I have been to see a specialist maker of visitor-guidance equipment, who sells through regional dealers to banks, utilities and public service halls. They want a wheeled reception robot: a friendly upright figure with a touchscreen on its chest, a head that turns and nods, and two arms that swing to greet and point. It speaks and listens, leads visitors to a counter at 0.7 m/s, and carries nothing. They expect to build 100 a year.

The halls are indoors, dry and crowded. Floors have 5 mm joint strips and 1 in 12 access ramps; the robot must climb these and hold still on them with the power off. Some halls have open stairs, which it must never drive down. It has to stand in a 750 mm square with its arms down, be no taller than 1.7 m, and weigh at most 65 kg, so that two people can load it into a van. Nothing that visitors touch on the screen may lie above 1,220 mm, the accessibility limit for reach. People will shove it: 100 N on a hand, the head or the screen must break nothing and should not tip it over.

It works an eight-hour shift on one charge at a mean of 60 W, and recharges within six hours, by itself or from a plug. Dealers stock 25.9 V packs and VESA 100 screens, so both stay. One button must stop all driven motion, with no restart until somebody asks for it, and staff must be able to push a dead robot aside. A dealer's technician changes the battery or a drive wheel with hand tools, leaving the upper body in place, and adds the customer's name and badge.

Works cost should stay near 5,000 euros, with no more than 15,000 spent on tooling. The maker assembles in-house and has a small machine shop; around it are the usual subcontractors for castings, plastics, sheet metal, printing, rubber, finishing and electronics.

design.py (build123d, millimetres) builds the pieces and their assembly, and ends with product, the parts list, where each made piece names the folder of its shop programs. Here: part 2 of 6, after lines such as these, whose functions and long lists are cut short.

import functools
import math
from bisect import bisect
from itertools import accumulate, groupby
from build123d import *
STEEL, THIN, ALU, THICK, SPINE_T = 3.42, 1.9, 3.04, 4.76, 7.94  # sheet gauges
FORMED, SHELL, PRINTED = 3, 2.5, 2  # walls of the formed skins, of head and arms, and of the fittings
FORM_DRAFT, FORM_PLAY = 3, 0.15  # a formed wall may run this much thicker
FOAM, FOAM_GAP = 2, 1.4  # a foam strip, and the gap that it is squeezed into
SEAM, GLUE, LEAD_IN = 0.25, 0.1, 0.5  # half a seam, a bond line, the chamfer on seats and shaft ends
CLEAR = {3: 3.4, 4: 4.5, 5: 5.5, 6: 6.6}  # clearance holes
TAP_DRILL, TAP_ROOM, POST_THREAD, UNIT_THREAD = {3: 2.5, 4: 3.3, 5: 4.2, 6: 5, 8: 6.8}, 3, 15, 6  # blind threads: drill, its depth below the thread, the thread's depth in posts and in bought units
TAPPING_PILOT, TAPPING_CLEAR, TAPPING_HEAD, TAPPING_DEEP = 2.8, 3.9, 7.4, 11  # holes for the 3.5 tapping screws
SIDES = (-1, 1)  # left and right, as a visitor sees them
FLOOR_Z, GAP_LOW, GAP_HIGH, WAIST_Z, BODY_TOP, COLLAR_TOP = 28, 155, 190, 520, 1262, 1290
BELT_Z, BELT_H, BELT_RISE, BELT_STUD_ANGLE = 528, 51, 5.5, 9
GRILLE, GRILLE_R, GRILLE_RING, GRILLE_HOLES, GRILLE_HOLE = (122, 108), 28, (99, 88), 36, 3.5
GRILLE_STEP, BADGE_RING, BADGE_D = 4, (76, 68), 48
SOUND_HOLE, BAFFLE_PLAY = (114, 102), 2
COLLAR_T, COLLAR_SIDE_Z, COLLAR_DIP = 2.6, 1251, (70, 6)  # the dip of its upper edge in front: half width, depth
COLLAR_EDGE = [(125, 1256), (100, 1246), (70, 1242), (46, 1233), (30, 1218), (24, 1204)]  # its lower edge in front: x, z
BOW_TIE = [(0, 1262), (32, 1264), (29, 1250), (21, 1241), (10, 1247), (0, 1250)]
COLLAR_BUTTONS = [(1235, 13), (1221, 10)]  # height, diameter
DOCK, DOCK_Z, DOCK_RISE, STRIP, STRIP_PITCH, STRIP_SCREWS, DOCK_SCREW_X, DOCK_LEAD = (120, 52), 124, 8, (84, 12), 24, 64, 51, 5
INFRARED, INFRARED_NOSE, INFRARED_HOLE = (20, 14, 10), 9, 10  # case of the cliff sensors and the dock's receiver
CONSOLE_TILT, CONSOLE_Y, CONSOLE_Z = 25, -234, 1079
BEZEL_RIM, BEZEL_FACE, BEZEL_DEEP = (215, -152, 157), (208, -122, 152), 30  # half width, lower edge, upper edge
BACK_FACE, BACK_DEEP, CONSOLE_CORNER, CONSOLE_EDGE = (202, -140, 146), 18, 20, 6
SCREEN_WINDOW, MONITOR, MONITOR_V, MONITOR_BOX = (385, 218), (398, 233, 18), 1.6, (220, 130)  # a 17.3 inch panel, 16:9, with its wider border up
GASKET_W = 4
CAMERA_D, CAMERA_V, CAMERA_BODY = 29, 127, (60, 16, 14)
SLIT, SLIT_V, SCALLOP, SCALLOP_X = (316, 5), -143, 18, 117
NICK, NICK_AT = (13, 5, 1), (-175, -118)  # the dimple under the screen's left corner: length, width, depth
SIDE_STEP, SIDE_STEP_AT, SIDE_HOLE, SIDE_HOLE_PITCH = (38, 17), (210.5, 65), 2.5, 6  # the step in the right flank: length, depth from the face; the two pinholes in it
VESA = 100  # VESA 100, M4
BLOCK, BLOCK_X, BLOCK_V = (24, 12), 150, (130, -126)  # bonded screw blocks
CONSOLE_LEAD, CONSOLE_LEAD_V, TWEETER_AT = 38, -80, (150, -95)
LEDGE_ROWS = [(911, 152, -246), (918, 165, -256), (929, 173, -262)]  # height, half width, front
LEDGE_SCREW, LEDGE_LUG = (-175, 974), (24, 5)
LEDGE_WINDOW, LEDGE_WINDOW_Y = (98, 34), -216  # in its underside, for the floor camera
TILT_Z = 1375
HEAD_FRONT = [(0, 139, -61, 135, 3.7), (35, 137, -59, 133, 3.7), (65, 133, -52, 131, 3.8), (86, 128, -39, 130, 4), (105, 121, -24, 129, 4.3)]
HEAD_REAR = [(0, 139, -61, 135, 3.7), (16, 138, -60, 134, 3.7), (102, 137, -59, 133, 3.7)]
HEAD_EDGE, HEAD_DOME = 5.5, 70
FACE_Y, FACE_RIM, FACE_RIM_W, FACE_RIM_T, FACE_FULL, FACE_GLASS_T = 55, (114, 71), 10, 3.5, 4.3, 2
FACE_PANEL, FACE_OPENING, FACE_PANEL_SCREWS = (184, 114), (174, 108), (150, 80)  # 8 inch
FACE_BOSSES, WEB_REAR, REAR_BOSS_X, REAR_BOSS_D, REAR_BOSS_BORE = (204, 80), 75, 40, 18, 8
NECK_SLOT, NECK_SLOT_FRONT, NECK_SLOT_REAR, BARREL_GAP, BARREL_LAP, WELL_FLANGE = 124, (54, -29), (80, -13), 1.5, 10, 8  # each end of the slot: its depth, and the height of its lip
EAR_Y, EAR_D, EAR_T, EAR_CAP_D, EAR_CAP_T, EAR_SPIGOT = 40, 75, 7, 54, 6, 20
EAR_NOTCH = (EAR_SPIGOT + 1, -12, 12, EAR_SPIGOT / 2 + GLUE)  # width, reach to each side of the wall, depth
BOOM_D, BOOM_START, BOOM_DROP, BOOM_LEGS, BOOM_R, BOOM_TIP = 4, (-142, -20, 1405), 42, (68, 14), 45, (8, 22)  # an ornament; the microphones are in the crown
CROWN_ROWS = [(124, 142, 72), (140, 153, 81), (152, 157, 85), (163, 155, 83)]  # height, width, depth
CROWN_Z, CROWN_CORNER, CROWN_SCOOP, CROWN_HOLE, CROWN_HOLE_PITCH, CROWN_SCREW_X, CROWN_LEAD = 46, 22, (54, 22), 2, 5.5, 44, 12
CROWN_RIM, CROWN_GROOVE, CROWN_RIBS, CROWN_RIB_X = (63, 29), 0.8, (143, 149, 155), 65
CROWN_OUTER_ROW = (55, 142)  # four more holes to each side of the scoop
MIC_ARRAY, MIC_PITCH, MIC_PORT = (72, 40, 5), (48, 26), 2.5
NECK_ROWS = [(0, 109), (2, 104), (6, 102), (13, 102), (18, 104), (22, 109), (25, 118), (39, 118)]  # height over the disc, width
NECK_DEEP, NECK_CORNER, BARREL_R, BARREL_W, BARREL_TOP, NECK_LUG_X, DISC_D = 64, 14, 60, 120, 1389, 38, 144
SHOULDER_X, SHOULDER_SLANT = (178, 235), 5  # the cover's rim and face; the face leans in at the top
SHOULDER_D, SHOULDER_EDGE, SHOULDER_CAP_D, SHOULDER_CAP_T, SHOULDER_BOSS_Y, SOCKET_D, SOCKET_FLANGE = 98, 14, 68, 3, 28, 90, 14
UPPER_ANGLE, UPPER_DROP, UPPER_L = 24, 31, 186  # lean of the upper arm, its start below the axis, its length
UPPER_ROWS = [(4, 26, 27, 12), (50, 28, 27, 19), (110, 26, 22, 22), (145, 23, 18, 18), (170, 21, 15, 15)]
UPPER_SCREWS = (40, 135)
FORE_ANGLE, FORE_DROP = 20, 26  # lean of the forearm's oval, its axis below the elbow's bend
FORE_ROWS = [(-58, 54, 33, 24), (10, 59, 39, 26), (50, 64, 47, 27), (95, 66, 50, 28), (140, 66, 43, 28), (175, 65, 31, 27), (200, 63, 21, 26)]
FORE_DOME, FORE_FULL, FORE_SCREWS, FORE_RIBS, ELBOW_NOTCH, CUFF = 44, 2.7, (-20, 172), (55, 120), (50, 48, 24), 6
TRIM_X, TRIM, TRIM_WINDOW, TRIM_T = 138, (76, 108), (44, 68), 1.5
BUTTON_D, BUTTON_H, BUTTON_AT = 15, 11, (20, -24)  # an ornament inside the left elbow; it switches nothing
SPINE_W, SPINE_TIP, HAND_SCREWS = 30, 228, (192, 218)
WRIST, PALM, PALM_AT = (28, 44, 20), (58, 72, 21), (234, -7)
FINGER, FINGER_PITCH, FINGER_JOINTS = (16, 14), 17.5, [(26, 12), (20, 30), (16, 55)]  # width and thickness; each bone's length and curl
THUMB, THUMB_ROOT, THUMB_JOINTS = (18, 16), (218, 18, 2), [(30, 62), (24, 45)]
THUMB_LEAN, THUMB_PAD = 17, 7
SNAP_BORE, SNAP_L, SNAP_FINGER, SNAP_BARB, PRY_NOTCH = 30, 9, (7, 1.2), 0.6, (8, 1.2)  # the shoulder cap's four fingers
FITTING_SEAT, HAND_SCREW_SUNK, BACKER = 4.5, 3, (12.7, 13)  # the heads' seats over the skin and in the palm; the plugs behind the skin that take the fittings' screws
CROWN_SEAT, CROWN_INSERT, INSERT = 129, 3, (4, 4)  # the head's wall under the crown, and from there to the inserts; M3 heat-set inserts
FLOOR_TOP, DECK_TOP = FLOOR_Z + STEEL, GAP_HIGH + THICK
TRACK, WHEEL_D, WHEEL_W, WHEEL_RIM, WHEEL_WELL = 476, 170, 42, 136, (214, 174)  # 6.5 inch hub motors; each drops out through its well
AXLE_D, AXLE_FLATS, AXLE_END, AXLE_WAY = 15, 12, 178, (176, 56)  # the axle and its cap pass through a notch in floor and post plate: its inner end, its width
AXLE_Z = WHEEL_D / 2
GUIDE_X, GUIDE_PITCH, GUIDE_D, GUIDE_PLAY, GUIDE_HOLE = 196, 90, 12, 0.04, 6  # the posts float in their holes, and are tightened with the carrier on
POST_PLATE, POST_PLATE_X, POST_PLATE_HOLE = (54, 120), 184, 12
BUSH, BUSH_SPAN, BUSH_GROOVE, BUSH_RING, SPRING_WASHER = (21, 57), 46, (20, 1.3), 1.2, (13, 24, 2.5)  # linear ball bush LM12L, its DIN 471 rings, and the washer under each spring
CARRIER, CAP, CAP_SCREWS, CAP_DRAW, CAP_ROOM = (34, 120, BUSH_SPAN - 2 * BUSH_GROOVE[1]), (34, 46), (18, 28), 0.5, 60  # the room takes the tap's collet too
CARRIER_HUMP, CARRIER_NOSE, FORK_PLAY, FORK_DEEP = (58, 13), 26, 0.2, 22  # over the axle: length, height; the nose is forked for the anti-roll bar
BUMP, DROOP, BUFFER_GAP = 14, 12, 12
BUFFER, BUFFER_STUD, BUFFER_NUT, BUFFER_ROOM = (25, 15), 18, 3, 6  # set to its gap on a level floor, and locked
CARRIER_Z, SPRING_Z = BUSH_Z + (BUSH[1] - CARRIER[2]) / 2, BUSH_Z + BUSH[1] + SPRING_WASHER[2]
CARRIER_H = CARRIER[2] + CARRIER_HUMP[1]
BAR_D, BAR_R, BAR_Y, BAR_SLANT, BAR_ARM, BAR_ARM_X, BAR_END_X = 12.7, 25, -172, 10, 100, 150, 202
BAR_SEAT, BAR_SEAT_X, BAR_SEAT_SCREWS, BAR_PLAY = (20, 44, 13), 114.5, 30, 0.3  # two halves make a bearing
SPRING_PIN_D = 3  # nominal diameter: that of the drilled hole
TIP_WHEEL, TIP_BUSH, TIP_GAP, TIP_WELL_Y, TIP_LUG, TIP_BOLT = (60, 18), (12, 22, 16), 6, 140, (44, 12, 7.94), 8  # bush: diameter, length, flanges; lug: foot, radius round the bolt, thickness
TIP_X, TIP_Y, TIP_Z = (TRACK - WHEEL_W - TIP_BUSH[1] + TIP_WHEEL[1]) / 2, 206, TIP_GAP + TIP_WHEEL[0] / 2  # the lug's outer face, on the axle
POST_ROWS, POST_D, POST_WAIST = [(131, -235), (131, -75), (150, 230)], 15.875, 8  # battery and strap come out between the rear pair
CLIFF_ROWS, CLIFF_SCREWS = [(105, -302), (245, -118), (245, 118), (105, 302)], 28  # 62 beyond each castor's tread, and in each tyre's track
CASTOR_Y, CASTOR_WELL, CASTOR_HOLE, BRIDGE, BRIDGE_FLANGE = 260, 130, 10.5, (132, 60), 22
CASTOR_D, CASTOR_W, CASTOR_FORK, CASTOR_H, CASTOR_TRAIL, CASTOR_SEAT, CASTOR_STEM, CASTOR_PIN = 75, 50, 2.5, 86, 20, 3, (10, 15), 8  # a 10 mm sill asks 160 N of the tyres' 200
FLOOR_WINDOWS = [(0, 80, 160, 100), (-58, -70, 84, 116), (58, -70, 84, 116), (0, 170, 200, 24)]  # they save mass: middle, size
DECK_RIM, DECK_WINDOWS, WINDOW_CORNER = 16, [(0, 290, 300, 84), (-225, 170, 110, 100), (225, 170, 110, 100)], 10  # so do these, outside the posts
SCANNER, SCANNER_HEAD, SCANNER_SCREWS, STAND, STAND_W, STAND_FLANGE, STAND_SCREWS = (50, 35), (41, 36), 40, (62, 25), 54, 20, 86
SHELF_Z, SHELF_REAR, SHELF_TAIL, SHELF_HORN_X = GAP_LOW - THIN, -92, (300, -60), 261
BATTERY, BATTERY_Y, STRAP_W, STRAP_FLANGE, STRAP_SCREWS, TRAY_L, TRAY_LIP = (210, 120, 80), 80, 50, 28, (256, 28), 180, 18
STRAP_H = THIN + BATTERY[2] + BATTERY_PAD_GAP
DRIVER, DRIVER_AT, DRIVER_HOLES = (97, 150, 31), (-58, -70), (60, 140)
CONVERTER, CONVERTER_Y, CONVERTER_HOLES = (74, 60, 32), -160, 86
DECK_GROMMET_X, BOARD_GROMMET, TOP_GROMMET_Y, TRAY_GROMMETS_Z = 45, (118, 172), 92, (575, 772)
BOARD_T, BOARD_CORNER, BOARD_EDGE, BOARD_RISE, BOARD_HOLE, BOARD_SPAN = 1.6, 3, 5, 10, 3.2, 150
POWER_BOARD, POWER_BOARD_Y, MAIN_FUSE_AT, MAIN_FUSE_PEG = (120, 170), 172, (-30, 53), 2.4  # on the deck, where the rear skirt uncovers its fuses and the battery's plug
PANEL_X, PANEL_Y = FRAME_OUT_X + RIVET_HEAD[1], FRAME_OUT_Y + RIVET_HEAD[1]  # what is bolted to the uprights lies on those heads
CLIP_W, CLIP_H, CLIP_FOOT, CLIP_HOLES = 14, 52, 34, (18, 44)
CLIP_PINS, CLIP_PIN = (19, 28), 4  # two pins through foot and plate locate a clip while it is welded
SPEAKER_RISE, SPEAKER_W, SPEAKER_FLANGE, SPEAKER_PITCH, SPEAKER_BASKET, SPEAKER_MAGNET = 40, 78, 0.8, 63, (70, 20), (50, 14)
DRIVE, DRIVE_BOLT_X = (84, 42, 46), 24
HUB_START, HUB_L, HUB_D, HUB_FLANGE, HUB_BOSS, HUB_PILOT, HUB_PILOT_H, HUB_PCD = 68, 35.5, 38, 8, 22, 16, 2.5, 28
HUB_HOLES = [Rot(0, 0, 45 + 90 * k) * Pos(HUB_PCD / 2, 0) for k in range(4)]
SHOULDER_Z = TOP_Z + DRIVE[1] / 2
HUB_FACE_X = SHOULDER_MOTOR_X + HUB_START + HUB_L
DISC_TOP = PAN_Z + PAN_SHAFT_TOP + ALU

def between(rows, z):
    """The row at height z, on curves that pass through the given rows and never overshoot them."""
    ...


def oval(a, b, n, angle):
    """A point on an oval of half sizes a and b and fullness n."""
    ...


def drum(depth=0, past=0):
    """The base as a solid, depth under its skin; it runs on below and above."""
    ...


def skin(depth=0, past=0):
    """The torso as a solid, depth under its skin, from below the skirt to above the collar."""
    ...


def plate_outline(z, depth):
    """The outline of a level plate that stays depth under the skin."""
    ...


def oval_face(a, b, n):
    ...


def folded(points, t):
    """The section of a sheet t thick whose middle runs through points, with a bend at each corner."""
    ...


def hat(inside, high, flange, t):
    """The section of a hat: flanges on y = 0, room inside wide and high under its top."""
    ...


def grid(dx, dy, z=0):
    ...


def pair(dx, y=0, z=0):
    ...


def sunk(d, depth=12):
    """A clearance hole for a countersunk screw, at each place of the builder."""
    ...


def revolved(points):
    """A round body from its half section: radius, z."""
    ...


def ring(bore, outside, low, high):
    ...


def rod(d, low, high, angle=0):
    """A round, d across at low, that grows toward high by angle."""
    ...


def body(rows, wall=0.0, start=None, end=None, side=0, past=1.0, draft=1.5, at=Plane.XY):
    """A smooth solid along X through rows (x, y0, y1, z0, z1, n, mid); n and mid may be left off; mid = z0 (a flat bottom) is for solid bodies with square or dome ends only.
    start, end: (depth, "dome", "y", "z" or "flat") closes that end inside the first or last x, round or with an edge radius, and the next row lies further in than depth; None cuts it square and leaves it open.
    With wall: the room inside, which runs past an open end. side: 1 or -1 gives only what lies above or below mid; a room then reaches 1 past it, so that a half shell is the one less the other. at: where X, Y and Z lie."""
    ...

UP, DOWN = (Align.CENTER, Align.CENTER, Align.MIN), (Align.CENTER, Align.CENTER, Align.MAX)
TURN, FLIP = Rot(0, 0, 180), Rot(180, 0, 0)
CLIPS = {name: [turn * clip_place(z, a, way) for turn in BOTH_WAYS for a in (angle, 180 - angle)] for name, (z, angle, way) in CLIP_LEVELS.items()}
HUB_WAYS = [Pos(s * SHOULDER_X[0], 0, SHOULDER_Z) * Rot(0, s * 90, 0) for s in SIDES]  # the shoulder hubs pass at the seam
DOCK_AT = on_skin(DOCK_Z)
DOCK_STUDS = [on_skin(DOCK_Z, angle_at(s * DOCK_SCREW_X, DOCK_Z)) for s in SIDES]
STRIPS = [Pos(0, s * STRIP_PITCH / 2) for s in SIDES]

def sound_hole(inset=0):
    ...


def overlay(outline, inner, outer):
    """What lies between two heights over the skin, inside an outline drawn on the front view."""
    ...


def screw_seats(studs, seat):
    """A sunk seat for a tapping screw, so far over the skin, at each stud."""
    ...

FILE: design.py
def make_buckle_grille():
    with BuildPart() as grille:
        for inset, rise in ((0, 0.6 * PRINTED), (GRILLE_STEP, PRINTED)):  # the rim, and the raised field
            with BuildSketch(Plane.XZ, mode=Mode.PRIVATE) as outline:
                with Locations((0, BELT_Z)):
                    RectangleRounded(GRILLE[0] - 2 * inset, GRILLE[1] - 2 * inset, GRILLE_R - inset)
            add(overlay(outline.sketch, BELT_RISE + GLUE, BELT_RISE + rise))
        with BuildSketch(Plane.XZ):
            with Locations((0, BELT_Z)):
                with Locations(*[oval(GRILLE_RING[0] / 2, GRILLE_RING[1] / 2, 4, 360 * k / GRILLE_HOLES) for k in range(GRILLE_HOLES)]):
                    Circle(GRILLE_HOLE / 2)
        extrude(amount=200, mode=Mode.SUBTRACT)
    return grille.part


def make_speaker_baffle():
    """Lies on the loudspeaker's flange and reaches through the skin to the grille, so that the cone's front is shut off from its back."""
    face = Plane.XZ.offset(PANEL_Y + ALU + SPEAKER_RISE + SPEAKER_FLANGE)
    with BuildPart() as baffle:
        extrude(Pos(face.origin) * sound_hole(BAFFLE_PLAY), 30)
        extrude(Pos(face.offset(PRINTED).origin) * sound_hole(BAFFLE_PLAY + PRINTED), 30, mode=Mode.SUBTRACT)
        add(skin(FOAM_GAP - BELT_RISE - GLUE), mode=Mode.INTERSECT)
        with Locations(face.location * Pos(0, BELT_Z)):
            Hole(SPEAKER_BASKET[0] / 2 - 1, 5)
            with Locations(*grid(SPEAKER_PITCH, SPEAKER_PITCH)):
                Hole(CLEAR[3] / 2, 5)
    return baffle.part


def baffle_seal():
    rim = BELT_RISE + GLUE - FOAM_GAP
    return overlay(sound_hole(BAFFLE_PLAY) - sound_hole(BAFFLE_PLAY + PRINTED), rim, rim + FOAM)


def make_buckle_ring():
    with BuildSketch(Plane.XZ) as outline:
        with Locations((0, BELT_Z)):
            Circle(BADGE_RING[0] / 2)
            Circle(BADGE_RING[1] / 2, mode=Mode.SUBTRACT)
    return overlay(outline.sketch, BELT_RISE + PRINTED + GLUE, BELT_RISE + 2 * PRINTED)


def make_buckle_centre():
    with BuildSketch(Plane.XZ) as outline:
        with Locations((0, BELT_Z)):
            Circle(BADGE_D / 2)
    return overlay(outline.sketch, BELT_RISE + PRINTED + GLUE, BELT_RISE + 2 * PRINTED)


def collar_half(outline):
    """Each shell carries its own half, and comes off with it under the head."""
    with BuildPart() as collar:
        extrude(Pos(0, -SEAM) * outline, 150, dir=(0, -1, 0))
        add(skin(-COLLAR_T), mode=Mode.INTERSECT)
        add(skin(-1.5 * GLUE), mode=Mode.SUBTRACT)
    return collar.part


def make_collar_front():
    half, dip = COLLAR_DIP
    with BuildSketch(Plane.XZ) as outline:
        with BuildLine():
            edge = Spline(*COLLAR_EDGE)
            Polyline(edge @ 1, (0, COLLAR_EDGE[-1][1]), (0, COLLAR_TOP - dip), (half, COLLAR_TOP - dip), (half + dip / 2, COLLAR_TOP), (COLLAR_EDGE[0][0], COLLAR_TOP), edge @ 0)
        make_face()
        mirror(about=Plane.YZ)
    return collar_half(outline.sketch)


def make_collar_rear():
    with BuildSketch(Plane.XZ) as outline:
        with Locations((0, COLLAR_SIDE_Z)):
            Rectangle(2 * COLLAR_EDGE[0][0], COLLAR_TOP - COLLAR_SIDE_Z, align=(Align.CENTER, Align.MIN))
    return collar_half(outline.sketch)


def make_bow_tie():
    with BuildSketch(Plane.XZ) as outline:
        Polygon(*BOW_TIE, *[(-x, z) for x, z in BOW_TIE[-2:0:-1]], align=None)
        fillet([v for v in outline.vertices() if abs(v.X) > 1], 2.5)
    return overlay(outline.sketch, COLLAR_T + GLUE, COLLAR_T + TRIM_T)


def collar_button(z, d):
    with BuildSketch(Plane.XZ) as outline:
        with Locations((0, z)):
            Circle(d / 2)
    return overlay(outline.sketch, COLLAR_T + GLUE, COLLAR_T + TRIM_T)


def make_upper_collar_button():
    return collar_button(*COLLAR_BUTTONS[0])


def make_lower_collar_button():
    return collar_button(*COLLAR_BUTTONS[1])


def shoulder_socket(hub_way):
    """Fills the gap between body and shoulder; each shell carries its own half, and comes off with it."""
    rim = hub_way * Pos(0, 0, -1)
    with BuildPart() as socket:
        add(rim * ring(SOCKET_D - 2 * SOCKET_FLANGE, SOCKET_D, -50, 0))
        with BuildPart(mode=Mode.SUBTRACT):  # leaves a flange on the skin, for the bond
            with Locations(rim):
                Cylinder(SOCKET_D / 2 - SHELL, 50, align=DOWN)
            add(skin(-SHELL), mode=Mode.SUBTRACT)
        split(bisect_by=Plane.XZ.offset(SEAM))
        add(skin(-1.5 * GLUE), mode=Mode.SUBTRACT)
    return socket.part


def make_left_socket_half():
    return shoulder_socket(HUB_WAYS[0])


def make_right_socket_half():
    return shoulder_socket(HUB_WAYS[1])


def make_dock_block():
    with BuildPart() as block:
        with BuildSketch(Plane.XY.offset(DOCK_RISE)):
            RectangleRounded(*DOCK, 8)
        extrude(amount=-DOCK_RISE - 4)
        chamfer(block.edges().group_by(Axis.Z)[-1], 1.5)
        with Locations((0, 0, DOCK_RISE)):
            with Locations(*grid(STRIP_SCREWS, STRIP_PITCH)):
                Hole(INSERT[0] / 2, INSERT[1] + 2)
            with Locations(*STRIPS):  # the leads are soldered behind the strips
                Hole(DOCK_LEAD / 2, 15)
            Hole(INFRARED_HOLE / 2, 15)  # the receiver looks out between them
        add(DOCK_AT.inverse() * screw_seats(DOCK_STUDS, FITTING_SEAT), mode=Mode.SUBTRACT)
        add(DOCK_AT.inverse() * drum(-GLUE), mode=Mode.SUBTRACT)
    return block.part


def make_contact_strip():
    with BuildPart() as strip:
        with BuildSketch():
            SlotOverall(*STRIP)
        extrude(amount=ALU)
        with Locations(*pair(STRIP_SCREWS, z=ALU)):
            sunk(3)
    return strip.part


# ================================================================ console
CONSOLE = Pos(0, CONSOLE_Y, CONSOLE_Z) * Rot(90 - CONSOLE_TILT, 0, 0)
BEZEL_AT = CONSOLE * Pos(0, 0, -BEZEL_DEEP)
BACK_AT = BEZEL_AT * Pos(0, 0, -SEAM) * Rot(0, 180, 0)
CONSOLE_DEEP = BEZEL_DEEP + SEAM + BACK_DEEP
MONITOR_DEEP = CONSOLE_DEEP - 2 * FORMED - FOAM_GAP


def tub(face, deep, wall=0, past=0):
    """A formed tray upside down, from the console's rim at z = 0 to a face; with wall, the room in it, which runs past the rim."""
    with BuildPart() as tray:
        for z in (-past, deep - wall):
            half, low, high = (r + (f - r) * z / deep - s * wall * math.hypot(1, (f - r) / deep) for r, f, s in zip(BEZEL_RIM, face, (1, -1, 1)))
            with BuildSketch(Plane.XY.offset(z)):
                with Locations((0, (low + high) / 2)):
                    Rectangle(2 * half, high - low)
        loft(ruled=True)
        fillet([e for e in tray.edges() if abs((e @ 0 - e @ 1).Z) > 1], CONSOLE_CORNER - wall)
        fillet(tray.faces().sort_by(Axis.Z)[-1].edges(), CONSOLE_EDGE - wall)
    return tray.part


def formed_tub(face, deep):
    with BuildPart() as tray:
        add(tub(face, deep, 0, 10))
        add(tub(face, deep, FORMED, 15), mode=Mode.SUBTRACT)
        split(bisect_by=Plane.XY)
    return tray.part


def sound_slit():
    with BuildSketch() as slit:
        with Locations((0, SLIT_V)):
            SlotOverall(*SLIT)
            with Locations(*pair(2 * SCALLOP_X, -SLIT[1] / 2)):
                SlotOverall(SCALLOP, SLIT[1])
    return slit.sketch


SIDE_HOLES = [Pos(SIDE_STEP_AT[0], SIDE_STEP_AT[1] + s * SIDE_HOLE_PITCH / 2, BEZEL_DEEP - SIDE_STEP[1] + 4) * Rot(0, 90, 0) for s in SIDES]


def bezel_nick():
    with BuildSketch() as nick:
        with Locations(NICK_AT):
            SlotOverall(*NICK[:2])
    return nick.sketch


def side_step():
    with BuildSketch() as step:
        with Locations(SIDE_STEP_AT):
            RectangleRounded(12, SIDE_STEP[0], 3, align=(Align.MIN, Align.CENTER))
    return step.sketch


def make_console_bezel():
    with BuildPart() as bezel:
        add(formed_tub(BEZEL_FACE, BEZEL_DEEP))
        with BuildSketch():
            RectangleRounded(*SCREEN_WINDOW, 3)
            with Locations((0, CAMERA_V)):
                Circle(CAMERA_D / 2)
            add(sound_slit())
        extrude(amount=BEZEL_DEEP, mode=Mode.SUBTRACT)
        extrude(Pos(0, 0, BEZEL_DEEP) * bezel_nick(), -NICK[2], mode=Mode.SUBTRACT)
        extrude(Pos(0, 0, BEZEL_DEEP) * side_step(), -SIDE_STEP[1], mode=Mode.SUBTRACT)
        with Locations(*SIDE_HOLES):
            Hole(SIDE_HOLE / 2, 2 * FORMED)
    return bezel.part


def screen_gasket():
    """Round the window, between bezel and glass."""
    with BuildPart() as gasket:
        with BuildSketch():
            Rectangle(*(side + 2 + 2 * GASKET_W for side in SCREEN_WINDOW))
            Rectangle(*(side + 2 for side in SCREEN_WINDOW), mode=Mode.SUBTRACT)
        extrude(amount=-FOAM)
    return gasket.part


BLOCKS = [Pos(s * BLOCK_X, v) for v in BLOCK_V for s in SIDES]


def make_console_back():
    with BuildPart() as back:
        add(formed_tub(BACK_FACE, BACK_DEEP))
        with Locations((0, 0, BACK_DEEP)):
            with Locations(*grid(VESA, VESA)):
                Hole(CLEAR[4] / 2, 5)
            with Locations(*BLOCKS):
                Hole(TAPPING_CLEAR / 2, 5)
            with Locations((0, CONSOLE_LEAD_V)):
                Hole(CONSOLE_LEAD / 2, 5)
    return back.part


def screw_block(v):
    """Bonded in the bezel; it stands on the console's back at z = 0."""
    foot = CONSOLE_DEEP - FORMED - BEZEL_DEEP
    with BuildPart() as block:
        with BuildSketch():
            RectangleRounded(*BLOCK, 3)
        extrude(amount=CONSOLE_DEEP)
        Hole(TAPPING_PILOT / 2, 14)
        add(Pos(0, -v, foot) * tub(BEZEL_FACE, BEZEL_DEEP, FORMED + GLUE, foot + 5), mode=Mode.INTERSECT)
    return block.part


def make_bezel_block():
    return screw_block(BLOCK_V[0])


def make_chin_block():
    return screw_block(BLOCK_V[1])


def make_ledge():
    low, high, cheek = LEDGE_ROWS[0][0], LEDGE_ROWS[-1][0], PANEL_X + ALU
    with BuildPart() as ledge:
        for wall, mode in ((0, Mode.ADD), (PRINTED, Mode.SUBTRACT)):
            for z, half, front in LEDGE_ROWS:
                with BuildSketch(Plane.XY.offset(z + wall * (z != LEDGE_ROWS[1][0]))):
                    with Locations((0, front + 1.6 * wall)):
                        RectangleRounded(2 * half - 3.2 * wall, -front, 30 - wall, align=(Align.CENTER, Align.MIN))
            loft(mode=mode)
        with Locations(*pair(2 * cheek + LEDGE_LUG[1], LEDGE_SCREW[0], low + 1)):  # lugs beside the console's cheeks
            Box(LEDGE_LUG[1], LEDGE_LUG[0], LEDGE_SCREW[1] - low + 8, align=UP)
        with Locations(Pos(0, *LEDGE_SCREW) * Rot(0, 90, 0)):
            Hole(CLEAR[3] / 2, cheek + 10)
        with BuildSketch(Plane.XY.offset(low)):
            with Locations((0, LEDGE_WINDOW_Y)):
                RectangleRounded(*LEDGE_WINDOW, 8)
        extrude(amount=PRINTED, mode=Mode.SUBTRACT)
        add(skin(-LEAD_IN), mode=Mode.SUBTRACT)
        with Locations((0, -60, low)):
            Box(400, 100, 100, align=(Align.CENTER, Align.MIN, Align.CENTER), mode=Mode.SUBTRACT)
    return ledge.part


# ================================================================ shells of head and arms: each is open at z = 0
def shell_of(outer, room, bosses, openings):
    """A shell with its bosses and ribs, less its openings."""
    with BuildPart() as shell:
        add(outer)
        add(room, mode=Mode.SUBTRACT)
        add(bosses)
        add(openings, mode=Mode.SUBTRACT)
    return shell.part


def clipped(features, mid_wall):
    return [feature & mid_wall for feature in features]


def notch(wide, low, high, deep):
    """An opening in a shell's rim, wide along x, from y = low to high."""
    return Solid.make_box(wide, high - low, deep + 1, Plane((-wide / 2, low, -1)))


def pilot_boss(place, foot, deep):
    """A boss for a tapping screw that enters at z = foot, and its pilot hole."""
    return place * rod(TAPPING_HEAD, foot, deep + 20), place * rod(TAPPING_PILOT, foot - 1, foot + TAPPING_DEEP)


def sunk_boss(place, foot, deep, clear=TAPPING_CLEAR):
    """A boss that sinks a screw's head from outside, and its stepped hole."""
    floor = foot + SHELL
    return place * rod(TAPPING_HEAD + 4, foot, deep + 20), place * rod(TAPPING_HEAD + 0.6, floor, deep + 20).fuse(rod(clear, foot - 1, floor + 1))


HEAD_AT = Pos(0, 0, TILT_Z) * Rot(90, 0, 0)
FACE_Z = HEAD_FRONT[-1][0]
WEB_FRONT = FACE_Z - SHELL - GLUE - BACKER[1]  # the bracket bears on four screw plugs
FACE_SCREWS = [Pos(0, FACE_Y) * place for place in grid(*FACE_BOSSES)]
REAR_SCREWS = pair(2 * REAR_BOSS_X, FACE_Y)
CROWN_SCREWS = [Pos(x, CROWN_SEAT, CROWN_Z) * Rot(90, 0, 0) for x in (-CROWN_SCREW_X, CROWN_SCREW_X)]
CROWN_LEAD_AT = Pos(0, CROWN_SEAT, CROWN_Z) * Rot(90, 0, 0)


@functools.cache
def head_body(front, wall=0):
    """Half the head or, with wall, the room in it, which runs past the seam. The room is a little fuller, so that the wall stays even at the corners."""
    rows = HEAD_FRONT if front else HEAD_REAR
    if wall:
        rows = [[2 * a - b for a, b in zip(*rows[:2])], *rows]
    with BuildPart() as half:
        add(body([(d, -w, w, low, high, n + wall / 40) for d, w, low, high, n in rows], wall, end=None if front else (HEAD_DOME, "dome"), past=0, draft=0, at=Plane((0, 0, 0), (0, 0, 1), (0, 1, 0))))
        if front:
            split(bisect_by=Plane.XY.offset(FACE_Z - wall), keep=Keep.BOTTOM)
            fillet(half.faces().sort_by(Axis.Z)[-1].edges(), HEAD_EDGE - wall)
    return half.part


def neck_slot(front):
    deep, lip = NECK_SLOT_FRONT if front else NECK_SLOT_REAR
    return notch(NECK_SLOT, -2 * BARREL_R, lip, deep)


def head_shell(front):
    """As formed, with the slot for the neck and half a hole for each ear."""
    with BuildPart() as shell:
        add(head_body(front))
        add(head_body(front, SHELL), mode=Mode.SUBTRACT)
        add(neck_slot(front), mode=Mode.SUBTRACT)
        with Locations(*[Pos(s * HEAD_FRONT[0][1], EAR_Y) * Rot(0, 0, 90) for s in SIDES]):
            add(notch(*EAR_NOTCH), mode=Mode.SUBTRACT)
    return shell.part


def make_head_front():
    with BuildPart() as shell:
        add(head_shell(True))
        with BuildSketch(Plane.XY.offset(FACE_Z - SHELL - 1)):
            with Locations((0, FACE_Y)):
                RectangleRounded(*FACE_OPENING, 4)
        extrude(amount=SHELL + 2, mode=Mode.SUBTRACT)
        with Locations(*CROWN_SCREWS):
            sunk(3, 8)
        with Locations(CROWN_LEAD_AT):
            Hole(CROWN_LEAD / 2, 8)
    return shell.part


def make_head_rear():
    with BuildPart() as shell:
        add(head_shell(False))
        split(bisect_by=Plane.XY.offset(2 * SEAM))
        with Locations(*REAR_SCREWS):
            Hole(REAR_BOSS_BORE / 2, HEAD_REAR[-1][0])
    return shell.part


def make_head_bosses():
    """Bonded in the rear shell; they stand on the bracket and sink its two screws."""
    with BuildPart() as bosses:
        with BuildSketch(Plane.XY.offset(WEB_REAR)):
            with Locations(*REAR_SCREWS):
                Circle(REAR_BOSS_D / 2)
            with Locations((0, FACE_Y)):
                Rectangle(2 * REAR_BOSS_X, SHELL)
        extrude(amount=HEAD_DOME)
        add(head_body(False, SHELL + GLUE), mode=Mode.INTERSECT)
        with Locations(*[place * Pos(0, 0, HEAD_REAR[-1][0]) for place in REAR_SCREWS]):
            CounterBoreHole(CLEAR[4] / 2, REAR_BOSS_BORE / 2, HEAD_REAR[-1][0] - WEB_REAR - SHELL, HEAD_DOME)
    return bosses.part


def neck_well(front):
    """Walls that close the neck's slot up to the barrel at every tilt, on a flange that is bonded in the shell."""
    deep, lip = NECK_SLOT_FRONT if front else NECK_SLOT_REAR
    corner, below_lip = (0, lip + PRINTED, SEAM), (Align.CENTER, Align.MAX, Align.MIN)
    with BuildPart() as well:
        with Locations(corner):
            Box(NECK_SLOT + 2 * WELL_FLANGE, 2 * BARREL_R, deep + WELL_FLANGE, align=below_lip)
        add(head_body(front, SHELL + PRINTED), mode=Mode.SUBTRACT)
        with Locations(corner):
            Box(NECK_SLOT + 2 * PRINTED, 2 * BARREL_R, deep + PRINTED, align=below_lip)
        add(head_body(front, SHELL + GLUE), mode=Mode.INTERSECT)
        add(neck_slot(front), mode=Mode.SUBTRACT)
        Cylinder(BARREL_R + BARREL_GAP, NECK_SLOT, rotation=(0, 90, 0), mode=Mode.SUBTRACT)
        Cylinder(BARREL_R - BARREL_LAP, 2 * NECK_SLOT, rotation=(0, 90, 0), mode=Mode.SUBTRACT)
    return well.part


def make_chin_well():
    return neck_well(True)


def make_nape_well():
    return neck_well(False)


def make_face_rim():
    a, b = FACE_RIM
    with BuildPart() as rim:
        extrude(oval_face(a, b, FACE_FULL), FACE_RIM_T, dir=(0, 0, 1))
        extrude(oval_face(a - FACE_RIM_W, b - FACE_RIM_W, FACE_FULL), FACE_RIM_T, dir=(0, 0, 1), mode=Mode.SUBTRACT)
        extrude(oval_face(a - FACE_RIM_W + 3, b - FACE_RIM_W + 3, FACE_FULL), FACE_GLASS_T + GLUE, dir=(0, 0, 1), mode=Mode.SUBTRACT)  # holds the window
    return rim.part


def make_face_window():
    with BuildPart() as window:
        extrude(oval_face(FACE_RIM[0] - FACE_RIM_W + 2.6, FACE_RIM[1] - FACE_RIM_W + 2.6, FACE_FULL), FACE_GLASS_T, dir=(0, 0, 1))
    return window.part


def crown_body(wall):
    top = CROWN_ROWS[-1][0]
    with BuildPart() as crown:
        for y, wide, deep in CROWN_ROWS:
            with BuildSketch(Plane((0, y - wall * (y in (top, CROWN_ROWS[0][0])), CROWN_Z), (1, 0, 0), (0, 1, 0))):
                RectangleRounded(wide - 2 * wall, deep - 2 * wall, CROWN_CORNER - wall)
        loft()
        fillet(crown.faces().sort_by(Axis.Y)[-1].edges(), 5 - wall)
    return crown.part


def make_crown():
    top, front = CROWN_ROWS[-1][0], CROWN_Z + CROWN_ROWS[2][2] / 2
    roof = Plane((0, top, CROWN_Z), (1, 0, 0), (0, 1, 0))
    with BuildPart() as crown:
        add(crown_body(0))
        with BuildPart(mode=Mode.SUBTRACT):  # the sunk scoop, the line round its rim, and the ribs of both ends
            with BuildSketch(Plane.XY.offset(front - 10)):
                with Locations((0, top)):
                    Ellipse(*CROWN_RIM)
                    Ellipse(CROWN_RIM[0] - 1.5, CROWN_RIM[1] - 1.5, mode=Mode.SUBTRACT)
                    Ellipse(*CROWN_SCOOP)
                    Rectangle(200, 11, mode=Mode.SUBTRACT)
            extrude(amount=15)
            with Locations(*[(s * (CROWN_RIB_X + 10), y, CROWN_Z) for s in SIDES for y in CROWN_RIBS]):
                Box(20, 1.5, 100)
            add(crown_body(CROWN_GROOVE), mode=Mode.SUBTRACT)
        add(crown_body(PRINTED + 1), mode=Mode.SUBTRACT)
        with BuildSketch(roof.offset(-1)):  # the raised lid
            RectangleRounded(CROWN_RIM[0] + 10, CROWN_ROWS[-1][2] - 16, 16)
        extrude(amount=2.5, taper=50)
        with BuildSketch(Plane.XY.offset(front - 12)):
            for row, count in enumerate((17, 16, 13)):
                with Locations((0, top - 8 - 4 * row)):
                    with GridLocations(CROWN_HOLE_PITCH, 0, count, 1):
                        Circle(CROWN_HOLE / 2)
            with Locations(*pair(2 * CROWN_OUTER_ROW[0], CROWN_OUTER_ROW[1])):
                with GridLocations(CROWN_HOLE_PITCH, 0, 4, 1):
                    Circle(CROWN_HOLE / 2)
        extrude(amount=15, mode=Mode.SUBTRACT)
        with Locations(*[roof.location * port for port in grid(*MIC_PITCH)]):  # a port over each microphone
            Hole(MIC_PORT / 2, 5)
        with Locations(*CROWN_SCREWS):
            Cylinder(INSERT[0], top - 1 - CROWN_SEAT, align=DOWN)
            Hole(INSERT[0] / 2, 12)
        add(head_body(True, -FORM_PLAY), mode=Mode.SUBTRACT)
    return crown.part


EARS = [Pos(s * (HEAD_FRONT[0][1] + GLUE), 0, TILT_Z + EAR_Y) * Rot(0, s * 90, 0) for s in SIDES]
BOOM_AT = Plane(BOOM_START, (0, -math.cos(math.radians(BOOM_DROP)), -math.sin(math.radians(BOOM_DROP))), (0, -math.sin(math.radians(BOOM_DROP)), math.cos(math.radians(BOOM_DROP)))).location
BOOM_END = BOOM_AT * Pos(BOOM_LEGS[0] + BOOM_R, BOOM_R + BOOM_LEGS[1]) * Rot(-90, 0, 0)


def make_right_ear():
    neck = SHELL + 1.2
    with BuildPart() as ear:
        Cylinder(EAR_D / 2, EAR_T, align=UP)
        fillet(ear.edges().sort_by(Axis.Z)[-1], EAR_T - 2)
        with Locations((0, 0, EAR_T)):
            Cylinder(EAR_CAP_D / 2 + GLUE, 1, align=DOWN, mode=Mode.SUBTRACT)  # seat of the cap
        Box(EAR_SPIGOT, EAR_SPIGOT - 0.4, neck, align=DOWN)  # caught between the head's shells
        with Locations((0, 0, -neck)):
            Cylinder(EAR_SPIGOT - 4, PRINTED, align=DOWN)
        Hole(EAR_SPIGOT / 2 - 3, 10)
    return ear.part


def make_left_ear():
    with BuildPart() as ear:
        add(make_right_ear())
        with Locations(EARS[0].inverse() * BOOM_AT * Rot(0, 90, 0)):  # socket of the microphone boom
            Cylinder(BOOM_D / 2 + GLUE / 2, 30, align=UP, mode=Mode.SUBTRACT)
    return ear.part


def make_ear_cap():
    with BuildPart() as cap:
        with BuildSketch(Plane.XZ):
            with BuildLine():
                dome = EllipticalCenterArc((0, 1), EAR_CAP_D / 2, EAR_CAP_T, start_angle=0, arc_size=90)
                Polyline(dome @ 1, (0, 0), (EAR_CAP_D / 2, 0), dome @ 0)
            make_face()
        revolve(axis=Axis.Z)
    return cap.part


def make_microphone_boom():
    with BuildPart() as boom:
        with BuildLine() as path:
            FilletPolyline((0, 0), (BOOM_LEGS[0] + BOOM_R, 0), (BOOM_LEGS[0] + BOOM_R, BOOM_R + BOOM_LEGS[1]), radius=BOOM_R)
        with BuildSketch(Plane.YZ):
            Circle(BOOM_D / 2)
        sweep(path=path.line)
    return boom.part


def make_microphone_tip():
    with BuildPart() as tip:
        with Locations((0, 0, -8)):
            Cylinder(BOOM_TIP[0] / 2, BOOM_TIP[1], align=UP)
        fillet(tip.edges().filter_by(GeomType.CIRCLE), 1.2)
        Cylinder(BOOM_D / 2 + GLUE / 2, 8, align=DOWN, mode=Mode.SUBTRACT)
    return tip.part


def make_neck_sleeve():
    """A column under a trough that closes the head's slot at every tilt; it stands on the neck disc."""
    axis = TILT_Z - DISC_TOP
    with BuildPart() as sleeve:
        for wall, mode in ((0, Mode.ADD), (PRINTED, Mode.SUBTRACT)):
            for z, wide in NECK_ROWS:
                with BuildSketch(Plane.XY.offset(z)):
                    RectangleRounded(wide - 2.8 * wall, NECK_DEEP - 2 * wall, NECK_CORNER - wall)
            loft(ruled=True, mode=mode)
            with Locations(Pos(0, 0, axis) * Rot(0, 90, 0)):
                Cylinder(BARREL_R - wall, BARREL_W - 2 * wall, mode=mode)
        split(bisect_by=Plane.XY.offset(BARREL_TOP - DISC_TOP), keep=Keep.BOTTOM)
        with BuildSketch(Plane.YZ):  # the hub drops in here
            with Locations((0, axis + HUB_BOSS / 2)):
                SlotOverall(2 * HUB_BOSS + 4, HUB_BOSS + 4, rotation=90)
                Rectangle(HUB_BOSS + 4, HUB_BOSS)
        extrude(amount=BARREL_W, mode=Mode.SUBTRACT)
        with Locations(*pair(2 * NECK_LUG_X + 6)):  # lugs
            Box(19, 16, 4, align=UP)
        with Locations(*pair(2 * NECK_LUG_X)):
            Hole(CLEAR[3] / 2, 5)
        with Locations(Pos(0, -BARREL_R, axis - DRIVE_BOLT_X) * Rot(90, 0, 0)):  # lets the tilt drive's lower screw in
            Hole(5.5, 15)
    return sleeve.part

# ================================================================ arms
def lean(angle):
    return Vector(math.sin(math.radians(angle)), 0, math.cos(math.radians(angle)))


UPPER_START = Vector(HUB_FACE_X + SPINE_T / 2, 0, SHOULDER_Z - UPPER_DROP)
ELBOW = UPPER_START + lean(180 - UPPER_ANGLE) * UPPER_L
UPPER_AT = Plane(UPPER_START, lean(180 - UPPER_ANGLE), lean(90 - UPPER_ANGLE)).location  # right arm: x down it, z outward
FORE_START = ELBOW - lean(FORE_ANGLE) * FORE_DROP
FORE_AT = {s: Plane((s * FORE_START.X, 0, FORE_START.Z), (0, -1, 0), lean(s * (90 + FORE_ANGLE))).location for s in SIDES}  # x forward, z outward
SHOULDER_AT = Pos(SHOULDER_X[0], 0, SHOULDER_Z) * Rot(0, 90, 0)  # right arm: x down, z outward
SHOULDER_DEEP, SPINE_OUT = SHOULDER_X[1] - SHOULDER_X[0], HUB_FACE_X + SPINE_T - SHOULDER_X[0]
SHOULDER_SCREWS = [Pos(0, s * SHOULDER_BOSS_Y) for s in SIDES]
SHOULDER_FACE = Pos(0, 0, SHOULDER_DEEP) * Rot(0, -SHOULDER_SLANT, 0)


def shoulder_body(wall):
    with BuildPart() as cup:
        add(rod(SHOULDER_D - 2 * wall, -bool(wall), SHOULDER_DEEP + 10, -1.5))
        split(bisect_by=Plane(SHOULDER_FACE).offset(-wall), keep=Keep.BOTTOM)
        fillet(cup.faces().sort_by(Axis.Z)[-1].edges(), SHOULDER_EDGE - wall)
    return cup.part


def make_shoulder_cover():
    bosses, bores = zip(*[sunk_boss(place, SPINE_OUT, SHOULDER_DEEP, CLEAR[4]) for place in SHOULDER_SCREWS])
    way = Rot(0, 0, -90) * notch(2 * UPPER_ROWS[0][1] + 4, UPPER_DROP, SHOULDER_D / 2 + 6, SHOULDER_DEEP - 3)
    sleeve = SHOULDER_FACE * rod(SNAP_BORE + 2 * PRINTED, -SNAP_L, -1)  # the cap's fingers catch behind it
    mouth = SHOULDER_FACE * revolved([(0, -SNAP_L - 1), (SNAP_BORE / 2, -SNAP_L - 1), (SNAP_BORE / 2, -LEAD_IN), (SNAP_BORE / 2 + 2 * LEAD_IN, LEAD_IN), (0, LEAD_IN)])
    return shell_of(shoulder_body(0), shoulder_body(SHELL), [*clipped(bosses, shoulder_body(SHELL / 2)), sleeve], [way, mouth, *bores])


def make_shoulder_cap():
    """Snaps over the cover's screws, and is prised off at the notch in its lower edge."""
    r, (wide, t) = SNAP_BORE / 2 - GLUE, SNAP_FINGER
    barb, tip = SNAP_BORE / 2 + SNAP_BARB, -SNAP_L - 3
    with BuildPart() as cap:
        add(revolved([(r - t, 0), (r, 0), (r, -SNAP_L + GLUE), (barb, -SNAP_L - SNAP_BARB), (barb, -SNAP_L - 1), (r - 0.3, tip), (r - t, tip)]))
        with BuildSketch():
            Rectangle(2 * SNAP_BORE, wide)
            Rectangle(wide, 2 * SNAP_BORE)
        extrude(amount=tip, mode=Mode.INTERSECT)
        Cylinder(SHOULDER_CAP_D / 2, SHOULDER_CAP_T, align=UP)
        fillet(cap.edges().sort_by(Axis.Z)[-1], PRINTED)
        with Locations((SHOULDER_CAP_D / 2, 0)):
            Box(PRY_NOTCH[0], *PRY_NOTCH, align=UP, mode=Mode.SUBTRACT)
    return cap.part


@functools.cache
def limb_body(fore, outward, wall=0):
    """Half an upper arm or forearm, on its outer or inner side."""
    rows = [(x, -half, half, -depths[not outward], depths[not outward], FORE_FULL, 0) for x, half, *depths in (FORE_ROWS if fore else UPPER_ROWS)]
    return body(rows, wall, start=(FORE_DOME, "dome") if fore else None, side=1)


def limb_shell(fore, outward):
    """The outer half takes the screws, the inner half sinks their heads; both bear on the spine. A forearm's y points up."""
    rows = [(x, depths[not outward]) for x, _, *depths in (FORE_ROWS if fore else UPPER_ROWS)]
    bosses, bores = zip(*[(pilot_boss if outward else sunk_boss)(Pos(x, 0), SPINE_T / 2, between(rows, x)[1] - SHELL - 1) for x in (FORE_SCREWS if fore else UPPER_SCREWS)])
    if fore:
        ribs = [Pos(x, 0, between(rows, x)[1] + 1) * FLIP * notch(1.5, -70, 70, 11) for x in FORE_RIBS]
        cuff = Solid.make_box(SHELL, 160, 60, Plane((rows[-1][0] - SHELL, -80, 0))) - limb_body(fore, outward, CUFF)  # the rim round the wrist
        bosses, bores = [*bosses, *ribs, cuff], [*bores, notch(ELBOW_NOTCH[0], ELBOW_NOTCH[1 if outward else 2], 75, 10 if outward else 35)]
    return shell_of(limb_body(fore, outward), limb_body(fore, outward, SHELL), clipped(bosses, limb_body(fore, outward, SHELL / 2)), list(bores))


def make_upper_arm_outer():
    return limb_shell(False, True)


def make_upper_arm_inner():
    return limb_shell(False, False)


@functools.cache
def make_left_forearm_outer():
    return limb_shell(True, True)


@functools.cache
def make_right_forearm_inner():
    return limb_shell(True, False)


def mirrored(shape):
    with BuildPart() as other:
        mirror(shape, Plane.XZ)
    return other.part


def make_right_forearm_outer():
    return mirrored(make_left_forearm_outer())


def make_left_forearm_inner():
    return mirrored(make_right_forearm_inner())


def make_forearm_trim():
    with BuildPart() as trim:
        with BuildSketch(Plane.XY.offset(5)):
            with Locations((TRIM_X, 0)):
                RectangleRounded(*TRIM, 22)
                RectangleRounded(*TRIM_WINDOW, 16, mode=Mode.SUBTRACT)
        extrude(amount=60)
        add(limb_body(True, True, -TRIM_T), mode=Mode.INTERSECT)
        add(limb_body(True, True, -2 * GLUE), mode=Mode.SUBTRACT)
    return trim.part


def make_elbow_button():
    with BuildPart() as button:
        with Locations((*BUTTON_AT, 15)):
            Cylinder(BUTTON_D / 2, BUTTON_H + FORE_ROWS[1][3] - 15, align=UP)
        fillet(button.edges().sort_by(Axis.Z)[-1], BUTTON_D / 3)
        add(limb_body(True, False, -GLUE), mode=Mode.SUBTRACT)
    return button.part


def bones(root, size, joints):
    """A finger from root along x, curling toward z: a rounded block for each bone, and a knuckle at each joint."""
    with BuildPart() as finger:
        for k, (length, curl) in enumerate(joints):
            wide, thick = size[0] - 0.6 * k, size[1] - 0.8 * k
            with BuildPart(root * Rot(0, -curl, 0) * Pos(length / 2, 0)) as bone:
                Box(length + 2, wide, thick)
                fillet(bone.edges(), 3.5)
            with Locations(root * Rot(90, 0, 0)):
                Cylinder(thick / 2 - 1, wide - 4)
            root *= Pos(length * math.cos(math.radians(curl)), 0, length * math.sin(math.radians(curl)))
    return finger.part


@functools.cache
def make_right_hand():
    """x forward, y up, z toward the body."""
    wrist = PALM_AT[0] - PALM[0] / 2 - WRIST[0] + 5
    with BuildPart() as hand:
        with Locations(PALM_AT):
            Box(*PALM)
        fillet(hand.edges(), 7)
        with BuildSketch(Plane.YZ.offset(wrist)):
            RectangleRounded(*WRIST[1:], 7)
        extrude(amount=WRIST[0] + 4)
        for k in range(4):
            add(bones(Pos(PALM_AT[0] + PALM[0] / 2 - 3, PALM_AT[1] + (k - 1.5) * FINGER_PITCH - 3, -2), FINGER, FINGER_JOINTS))
        thumb = Pos(*THUMB_ROOT) * Rot(-THUMB_LEAN, 0, 0)
        add(bones(thumb, THUMB, THUMB_JOINTS))
        with Locations(thumb * Rot(0, -THUMB_JOINTS[0][1], 0) * Pos(THUMB_JOINTS[0][0] - THUMB_PAD, -THUMB[0] / 2)):  # the knob under its knuckle
            Sphere(THUMB_PAD / 2)
        with Locations((SPINE_TIP + LEAD_IN, 0)):  # pocket for the spine
            Box(80, SPINE_W + 0.6, SPINE_T + 0.6, align=(Align.MAX, Align.CENTER, Align.CENTER), mode=Mode.SUBTRACT)
        with Locations(*[(x, 0, PALM[2] / 2) for x in HAND_SCREWS]):
            CounterBoreHole(CLEAR[3] / 2, 3.2, HAND_SCREW_SUNK, PALM[2] - 4)
    return hand.part


def make_left_hand():
    return mirrored(make_right_hand())


def make_right_arm_spine():
    corners = [UPPER_START + Vector(0, 0, UPPER_DROP), UPPER_START, ELBOW, FORE_START]
    with BuildPart() as spine:
        with BuildSketch(Plane.XZ):
            add(folded([(p.X, p.Z) for p in corners], SPINE_T))
        extrude(amount=SPINE_W / 2, both=True)
        pad = Plane.YZ.offset(HUB_FACE_X).shift_origin((HUB_FACE_X, 0, SHOULDER_Z))
        with BuildSketch(pad):
            RectangleRounded(2 * SHOULDER_BOSS_Y + 16, HUB_D, 12)
        extrude(amount=SPINE_T)
        with BuildSketch(Plane(FORE_AT[1])):
            with Locations((FORE_SCREWS[0] - 9, 0)):
                RectangleRounded(SPINE_TIP - FORE_SCREWS[0] + 9, SPINE_W, 5, align=(Align.MIN, Align.CENTER))
        extrude(amount=SPINE_T / 2, both=True)
        with Locations(pad):
            Hole(HUB_PILOT / 2 + GLUE, SPINE_T)
            with Locations(*HUB_HOLES):
                Hole(CLEAR[4] / 2, SPINE_T)
            with Locations(*pair(2 * SHOULDER_BOSS_Y)):
                Hole(4 / 2, SPINE_T)  # M4
        with Locations(*[UPPER_AT * Pos(x, 0) for x in UPPER_SCREWS], *[FORE_AT[1] * Pos(x, 0) for x in FORE_SCREWS]):
            Hole(TAPPING_CLEAR / 2, 5)
        with Locations(*[FORE_AT[1] * Pos(x, 0) for x in HAND_SCREWS]):
            Hole(3 / 2, 5)  # M3
    return spine.part


def make_left_arm_spine():
    with BuildPart() as spine:
        mirror(make_right_arm_spine(), Plane.YZ)
    return spine.part


# ================================================================ chassis
GUIDES = grid(2 * GUIDE_X, GUIDE_PITCH)
POSTS, CLIFFS = ([place for x, y in rows for place in pair(2 * x, y)] for rows in (POST_ROWS, CLIFF_ROWS))
CLIFF_HOLES = [cliff * place for cliff in CLIFFS for place in pair(CLIFF_SCREWS)]
CASTORS = [Pos(0, s * CASTOR_Y) for s in SIDES]
STAND_HOLES = pair(STAND_SCREWS, -CASTOR_Y)
BAR_AT = Pos(0, BAR_Y, FLOOR_TOP + BAR_SEAT[2]) * Rot(BAR_SLANT, 0, 0)
BAR_TIP, BAR_SEATS = (BAR_AT * Pos(0, BAR_ARM)).position, pair(2 * BAR_SEAT_X, BAR_Y)
BAR_PINS = pair(2 * (BAR_SEAT_X - BAR_PLAY) - BAR_SEAT[0] - SPRING_PIN_D)
BAR_SEAT_HOLES = [Pos(0, s * BAR_SEAT_SCREWS / 2) for s in SIDES]
BAR_SCREWS = [seat * hole for seat in BAR_SEATS for hole in BAR_SEAT_HOLES]
DRIVER_SCREWS = [Pos(DRIVER_AT) * place for place in grid(*DRIVER_HOLES)]
STRAP_HOLES = [Pos(0, BATTERY_Y) * place for place in grid(*STRAP_SCREWS)]
CONVERTER_SCREWS, DECK_GROMMETS = pair(CONVERTER_HOLES, CONVERTER_Y), [*pair(2 * DECK_GROMMET_X), *pair(2 * BOARD_GROMMET[0], BOARD_GROMMET[1])]


def board_holes(size):
    """At the corners, and halfway along a long board."""
    across, along = (side - 2 * BOARD_EDGE for side in size)
    return [*grid(across, along), *(pair(across) if along > BOARD_SPAN else [])]


def holes(d, *places):
    """Circles to take out of a sketch."""
    with BuildSketch() as rounds:
        with Locations(*places):
            Circle(d / 2)
    return rounds.sketch


def windows(*rows):
    """Openings that save mass, each given by its middle and its size."""
    with BuildSketch() as openings:
        for x, y, wide, long in rows:
            with Locations((x, y)):
                RectangleRounded(wide, long, WINDOW_CORNER)
    return openings.sketch


def clip_pins(clips):
    return holes(CLIP_PIN, *[tuple((clip * Pos(-x, 0)).position)[:2] for clip in clips for x in CLIP_PINS])


def cut_plate(outline, t, *openings):
    with BuildPart() as plate:
        with BuildSketch():
            add(outline)
            add(list(openings), mode=Mode.SUBTRACT)
        extrude(amount=t, dir=(0, 0, 1))
    return plate.part


def hat_rail(inside, high, flange, t, low, top):
    """A hat whose flanges lie on z = 0, from y = low to top."""
    with BuildPart() as rail:
        with BuildSketch(Plane.XZ.offset(-low)):
            add(hat(inside, high, flange, t))
        extrude(amount=top - low, dir=(0, 1, 0))
    return rail.part


POWER_ON_DECK = Pos(0, POWER_BOARD_Y) * Rot(0, 0, -90)
POWER_STANDOFFS = [POWER_ON_DECK * place for place in board_holes(POWER_BOARD)]


def make_floor_plate():
    with BuildPart() as plate:
        with BuildSketch():
            add(plate_outline(FLOOR_Z, FORMED + 1))
            with Locations(*pair(2 * WHEEL_WELL[0] + 100)):
                RectangleRounded(100, WHEEL_WELL[1], 6, mode=Mode.SUBTRACT)
            with Locations(*pair(2 * AXLE_WAY[0] + 100)):
                RectangleRounded(100, AXLE_WAY[1], 3, mode=Mode.SUBTRACT)
            with Locations(*grid(2 * TIP_X + 100, 2 * TIP_WELL_Y + 200)):
                RectangleRounded(100, 200, WINDOW_CORNER, mode=Mode.SUBTRACT)
            with Locations(*[(0, s * (CASTOR_Y + 50)) for s in SIDES]):
                SlotCenterToCenter(100, CASTOR_WELL, rotation=90, mode=Mode.SUBTRACT)
            with Locations(*grid(2 * TIP_X, 2 * TIP_Y)):  # these locate the lugs
                Rectangle(2 * TIP_LUG[2], TIP_LUG[0] + 2 * GLUE, mode=Mode.SUBTRACT)
            add([windows(*FLOOR_WINDOWS), holes(GUIDE_HOLE, *GUIDES), holes(INFRARED_HOLE, *CLIFFS), clip_pins(CLIPS["base"])], mode=Mode.SUBTRACT)
            add([holes(3, *STRAP_HOLES, *DRIVER_SCREWS, *CLIFF_HOLES), holes(5, *BAR_SCREWS)], mode=Mode.SUBTRACT)  # M3, M5
        extrude(amount=STEEL, dir=(0, 0, 1))
        with Locations(*[post * FLIP for post in POSTS]):
            sunk(4)
    return plate.part


def make_castor_bridge():
    high = CASTOR_H - FLOOR_TOP
    with BuildPart() as bridge:
        add(hat_rail(BRIDGE[0], high, BRIDGE_FLANGE, STEEL, -BRIDGE[1] / 2, BRIDGE[1] / 2))
        with Locations((0, 0, high + STEEL)):
            Hole(CASTOR_HOLE / 2, 5)
            with Locations(*pair(STAND_SCREWS)):
                Hole(3 / 2, 5)  # M3
    return bridge.part


def make_cover_clip():
    with BuildPart() as clip:
        with BuildSketch(Plane.XZ):
            add(folded([(-CLIP_FOOT, STEEL / 2), (-STEEL / 2, STEEL / 2), (-STEEL / 2, CLIP_H)], STEEL))
        extrude(amount=CLIP_W / 2, both=True)
        with Locations(*[Pos(0, 0, z) * Rot(0, 90, 0) for z in CLIP_HOLES]):
            Hole(4 / 2, 5)  # M4
        extrude(clip_pins([Location()]), STEEL, mode=Mode.SUBTRACT)
    return clip.part


def make_battery_tray():
    y = (BATTERY[1] + 1 + THIN) / 2
    with BuildPart() as tray:
        with BuildSketch(Plane.YZ):
            add(folded([(-y, TRAY_LIP), (-y, THIN / 2), (y, THIN / 2), (y, TRAY_LIP)], THIN))
        extrude(amount=TRAY_L / 2, both=True)
    return tray.part


def make_battery_strap():
    with BuildPart() as strap:
        add(hat_rail(BATTERY[0] + 1, STRAP_H, STRAP_FLANGE, THIN, -STRAP_W / 2, STRAP_W / 2))
        with Locations(*grid(*STRAP_SCREWS)):
            Hole(CLEAR[3] / 2, 5)
    return strap.part


def make_post_plate():
    """Stiffens the floor under the guide posts; their screws' heads lie in its holes."""
    axle_way = Pos(AXLE_WAY[0] + 50 - POST_PLATE_X, 0) * RectangleRounded(100, AXLE_WAY[1], 3)
    return cut_plate(RectangleRounded(*POST_PLATE, 5), THICK, axle_way, holes(POST_PLATE_HOLE, *[(GUIDE_X - POST_PLATE_X, s * GUIDE_PITCH / 2) for s in SIDES]))


def make_anti_tip_lug():
    """Its bolt lies at the origin, y is up; its foot is flush with the floor plate's underside."""
    (foot, r, t), low = TIP_LUG, FLOOR_Z - TIP_Z
    with BuildSketch() as outline:
        Polygon((-foot / 2, low), (foot / 2, low), (foot / 2, low + 2 * STEEL), (r, r), (-r, r), (-foot / 2, low + 2 * STEEL), align=None)
        fillet(outline.vertices().group_by(Axis.Y)[-1], r / 2)
    return cut_plate(outline.sketch, t, holes(TIP_BOLT, (0, 0)))  # M8, tapped after welding


def make_anti_roll_bar():
    """It turns about x; its arms lie along y, and their ends point outward."""
    with BuildPart() as bar:
        with BuildLine() as middle:
            half = [(BAR_ARM_X, 0), (BAR_ARM_X, BAR_ARM), (BAR_END_X, BAR_ARM)]
            FilletPolyline(*[(-x, y) for x, y in half[::-1]], *half, radius=BAR_R)
        with BuildSketch(Plane.YZ.offset(-BAR_END_X)):
            with Locations((BAR_ARM, 0)):
                Circle(BAR_D / 2)
        sweep(path=middle.wire())
        chamfer(bar.faces().filter_by(GeomType.PLANE).edges(), LEAD_IN)
        with Locations(*BAR_PINS):
            Hole(SPRING_PIN_D / 2, BAR_D)
    return bar.part


def make_bar_seat():
    """Half a bearing; the bar's axis lies along x in its top face."""
    with BuildPart() as seat:
        with BuildSketch():
            RectangleRounded(*BAR_SEAT[:2], 3)
        extrude(amount=-BAR_SEAT[2])
        Cylinder((BAR_D + BAR_PLAY) / 2, BAR_SEAT[0], rotation=(0, 90, 0), mode=Mode.SUBTRACT)
        with Locations(*BAR_SEAT_HOLES):
            Hole(CLEAR[5] / 2, BAR_SEAT[2])
    return seat.part


def turned(profile, *lead_ins, lead_in=LEAD_IN):
    """A round piece from its half section (radius, z); the corners that are listed get a lead-in."""
    with BuildPart() as piece:
        with BuildSketch(Plane.XZ) as half:
            Polygon(*profile, align=None)
            chamfer([v for v in half.vertices() if any(math.dist((v.X, v.Y), profile[k]) < 1e-6 for k in lead_ins)], lead_in)
        revolve(axis=Axis.Z)
    return piece.part


def blind(d, deep):
    """A blind tapped hole with the drill's point, down from z = 0."""
    drill, bottom = TAP_DRILL[d] / 2, -deep - TAP_ROOM
    return revolved([(0, 0), (d / 2, 0), (d / 2, -deep), (drill, -deep), (drill, bottom), (0, bottom - drill / math.tan(math.radians(59)))])


def post(profile, lead_ins, thread, ends):
    """A turned post, tapped at its ends."""
    with BuildPart() as piece:
        add(turned(profile, *lead_ins))
        with Locations(*[Pos(0, 0, z) * (Location() if z else FLIP) for z in ends]):
            add(blind(thread, POST_THREAD), mode=Mode.SUBTRACT)
    return piece.part


def plain_post(d, top, thread):
    return post([(0, 0), (d / 2, 0), (d / 2, top), (0, top)], (1, 2), thread, (0, top))


def make_guide_post():
    return plain_post(GUIDE_D, GAP_HIGH - FLOOR_TOP, 5)


def make_deck_post():
    step, top = SHELF_Z - FLOOR_TOP, GAP_HIGH - FLOOR_TOP
    return post([(0, 0), (POST_D / 2, 0), (POST_D / 2, step), (POST_WAIST / 2, step), (POST_WAIST / 2, top), (0, top)], (1, 2, 4), 4, (0, top))


BUFFER_Z = CARRIER_Z + CARRIER_H + BUFFER_GAP + BUFFER[1]  # its top
BUFFER_POST_Z = BUFFER_Z + BUFFER_ROOM


def make_buffer_post():
    return plain_post(POST_D, GAP_HIGH - BUFFER_POST_Z, 6)


CARRIER_STEP, CARRIER_SLOT = AXLE_Z - AXLE_FLATS / 2 + CAP_DRAW - CARRIER_Z, AXLE_Z + AXLE_FLATS / 2 - CARRIER_Z


def carrier_fork():
    """Seen from the side: x to the rear, y up from the carrier's underside."""
    with BuildSketch() as fork:
        with Locations((-CARRIER[1] / 2 - CARRIER_NOSE, BAR_TIP.Z - CARRIER_Z)):
            SlotOverall(2 * FORK_DEEP, BAR_D + FORK_PLAY)
    return fork.sketch


def make_wheel_carrier():
    """The axle is clamped from below, so a wheel comes out with the deck in place."""
    wide, long, top = CARRIER
    with BuildPart() as carrier:
        with BuildSketch():
            with Locations((0, -CARRIER_NOSE / 2)):
                RectangleRounded(wide, long + CARRIER_NOSE, 5)
        extrude(amount=top)
        Box(wide, CARRIER_HUMP[0], CARRIER_H, align=UP)
        Box(wide, AXLE_D + 0.1, CARRIER_SLOT, align=UP, mode=Mode.SUBTRACT)  # the axle's upper flat bears here
        Box(wide, CAP_ROOM, CARRIER_STEP, align=UP, mode=Mode.SUBTRACT)  # the cap lies in this step, and bears on the axle alone
        extrude(Plane.YZ * carrier_fork(), wide, both=True, mode=Mode.SUBTRACT)
        with Locations(*[(0, s * GUIDE_PITCH / 2) for s in SIDES]):
            add(revolved([(0, 0), (BUSH[0] / 2 + LEAD_IN, 0), (BUSH[0] / 2, LEAD_IN), (BUSH[0] / 2, top - LEAD_IN), (BUSH[0] / 2 + LEAD_IN, top), (0, top)]), mode=Mode.SUBTRACT)  # H7
        with Locations(*[place * FLIP for place in grid(*CAP_SCREWS, CARRIER_STEP)]):
            add(blind(5, POST_THREAD), mode=Mode.SUBTRACT)
    return carrier.part


def make_axle_cap():
    return cut_plate(RectangleRounded(*CAP, 4), THICK, holes(CLEAR[5], *grid(*CAP_SCREWS)))
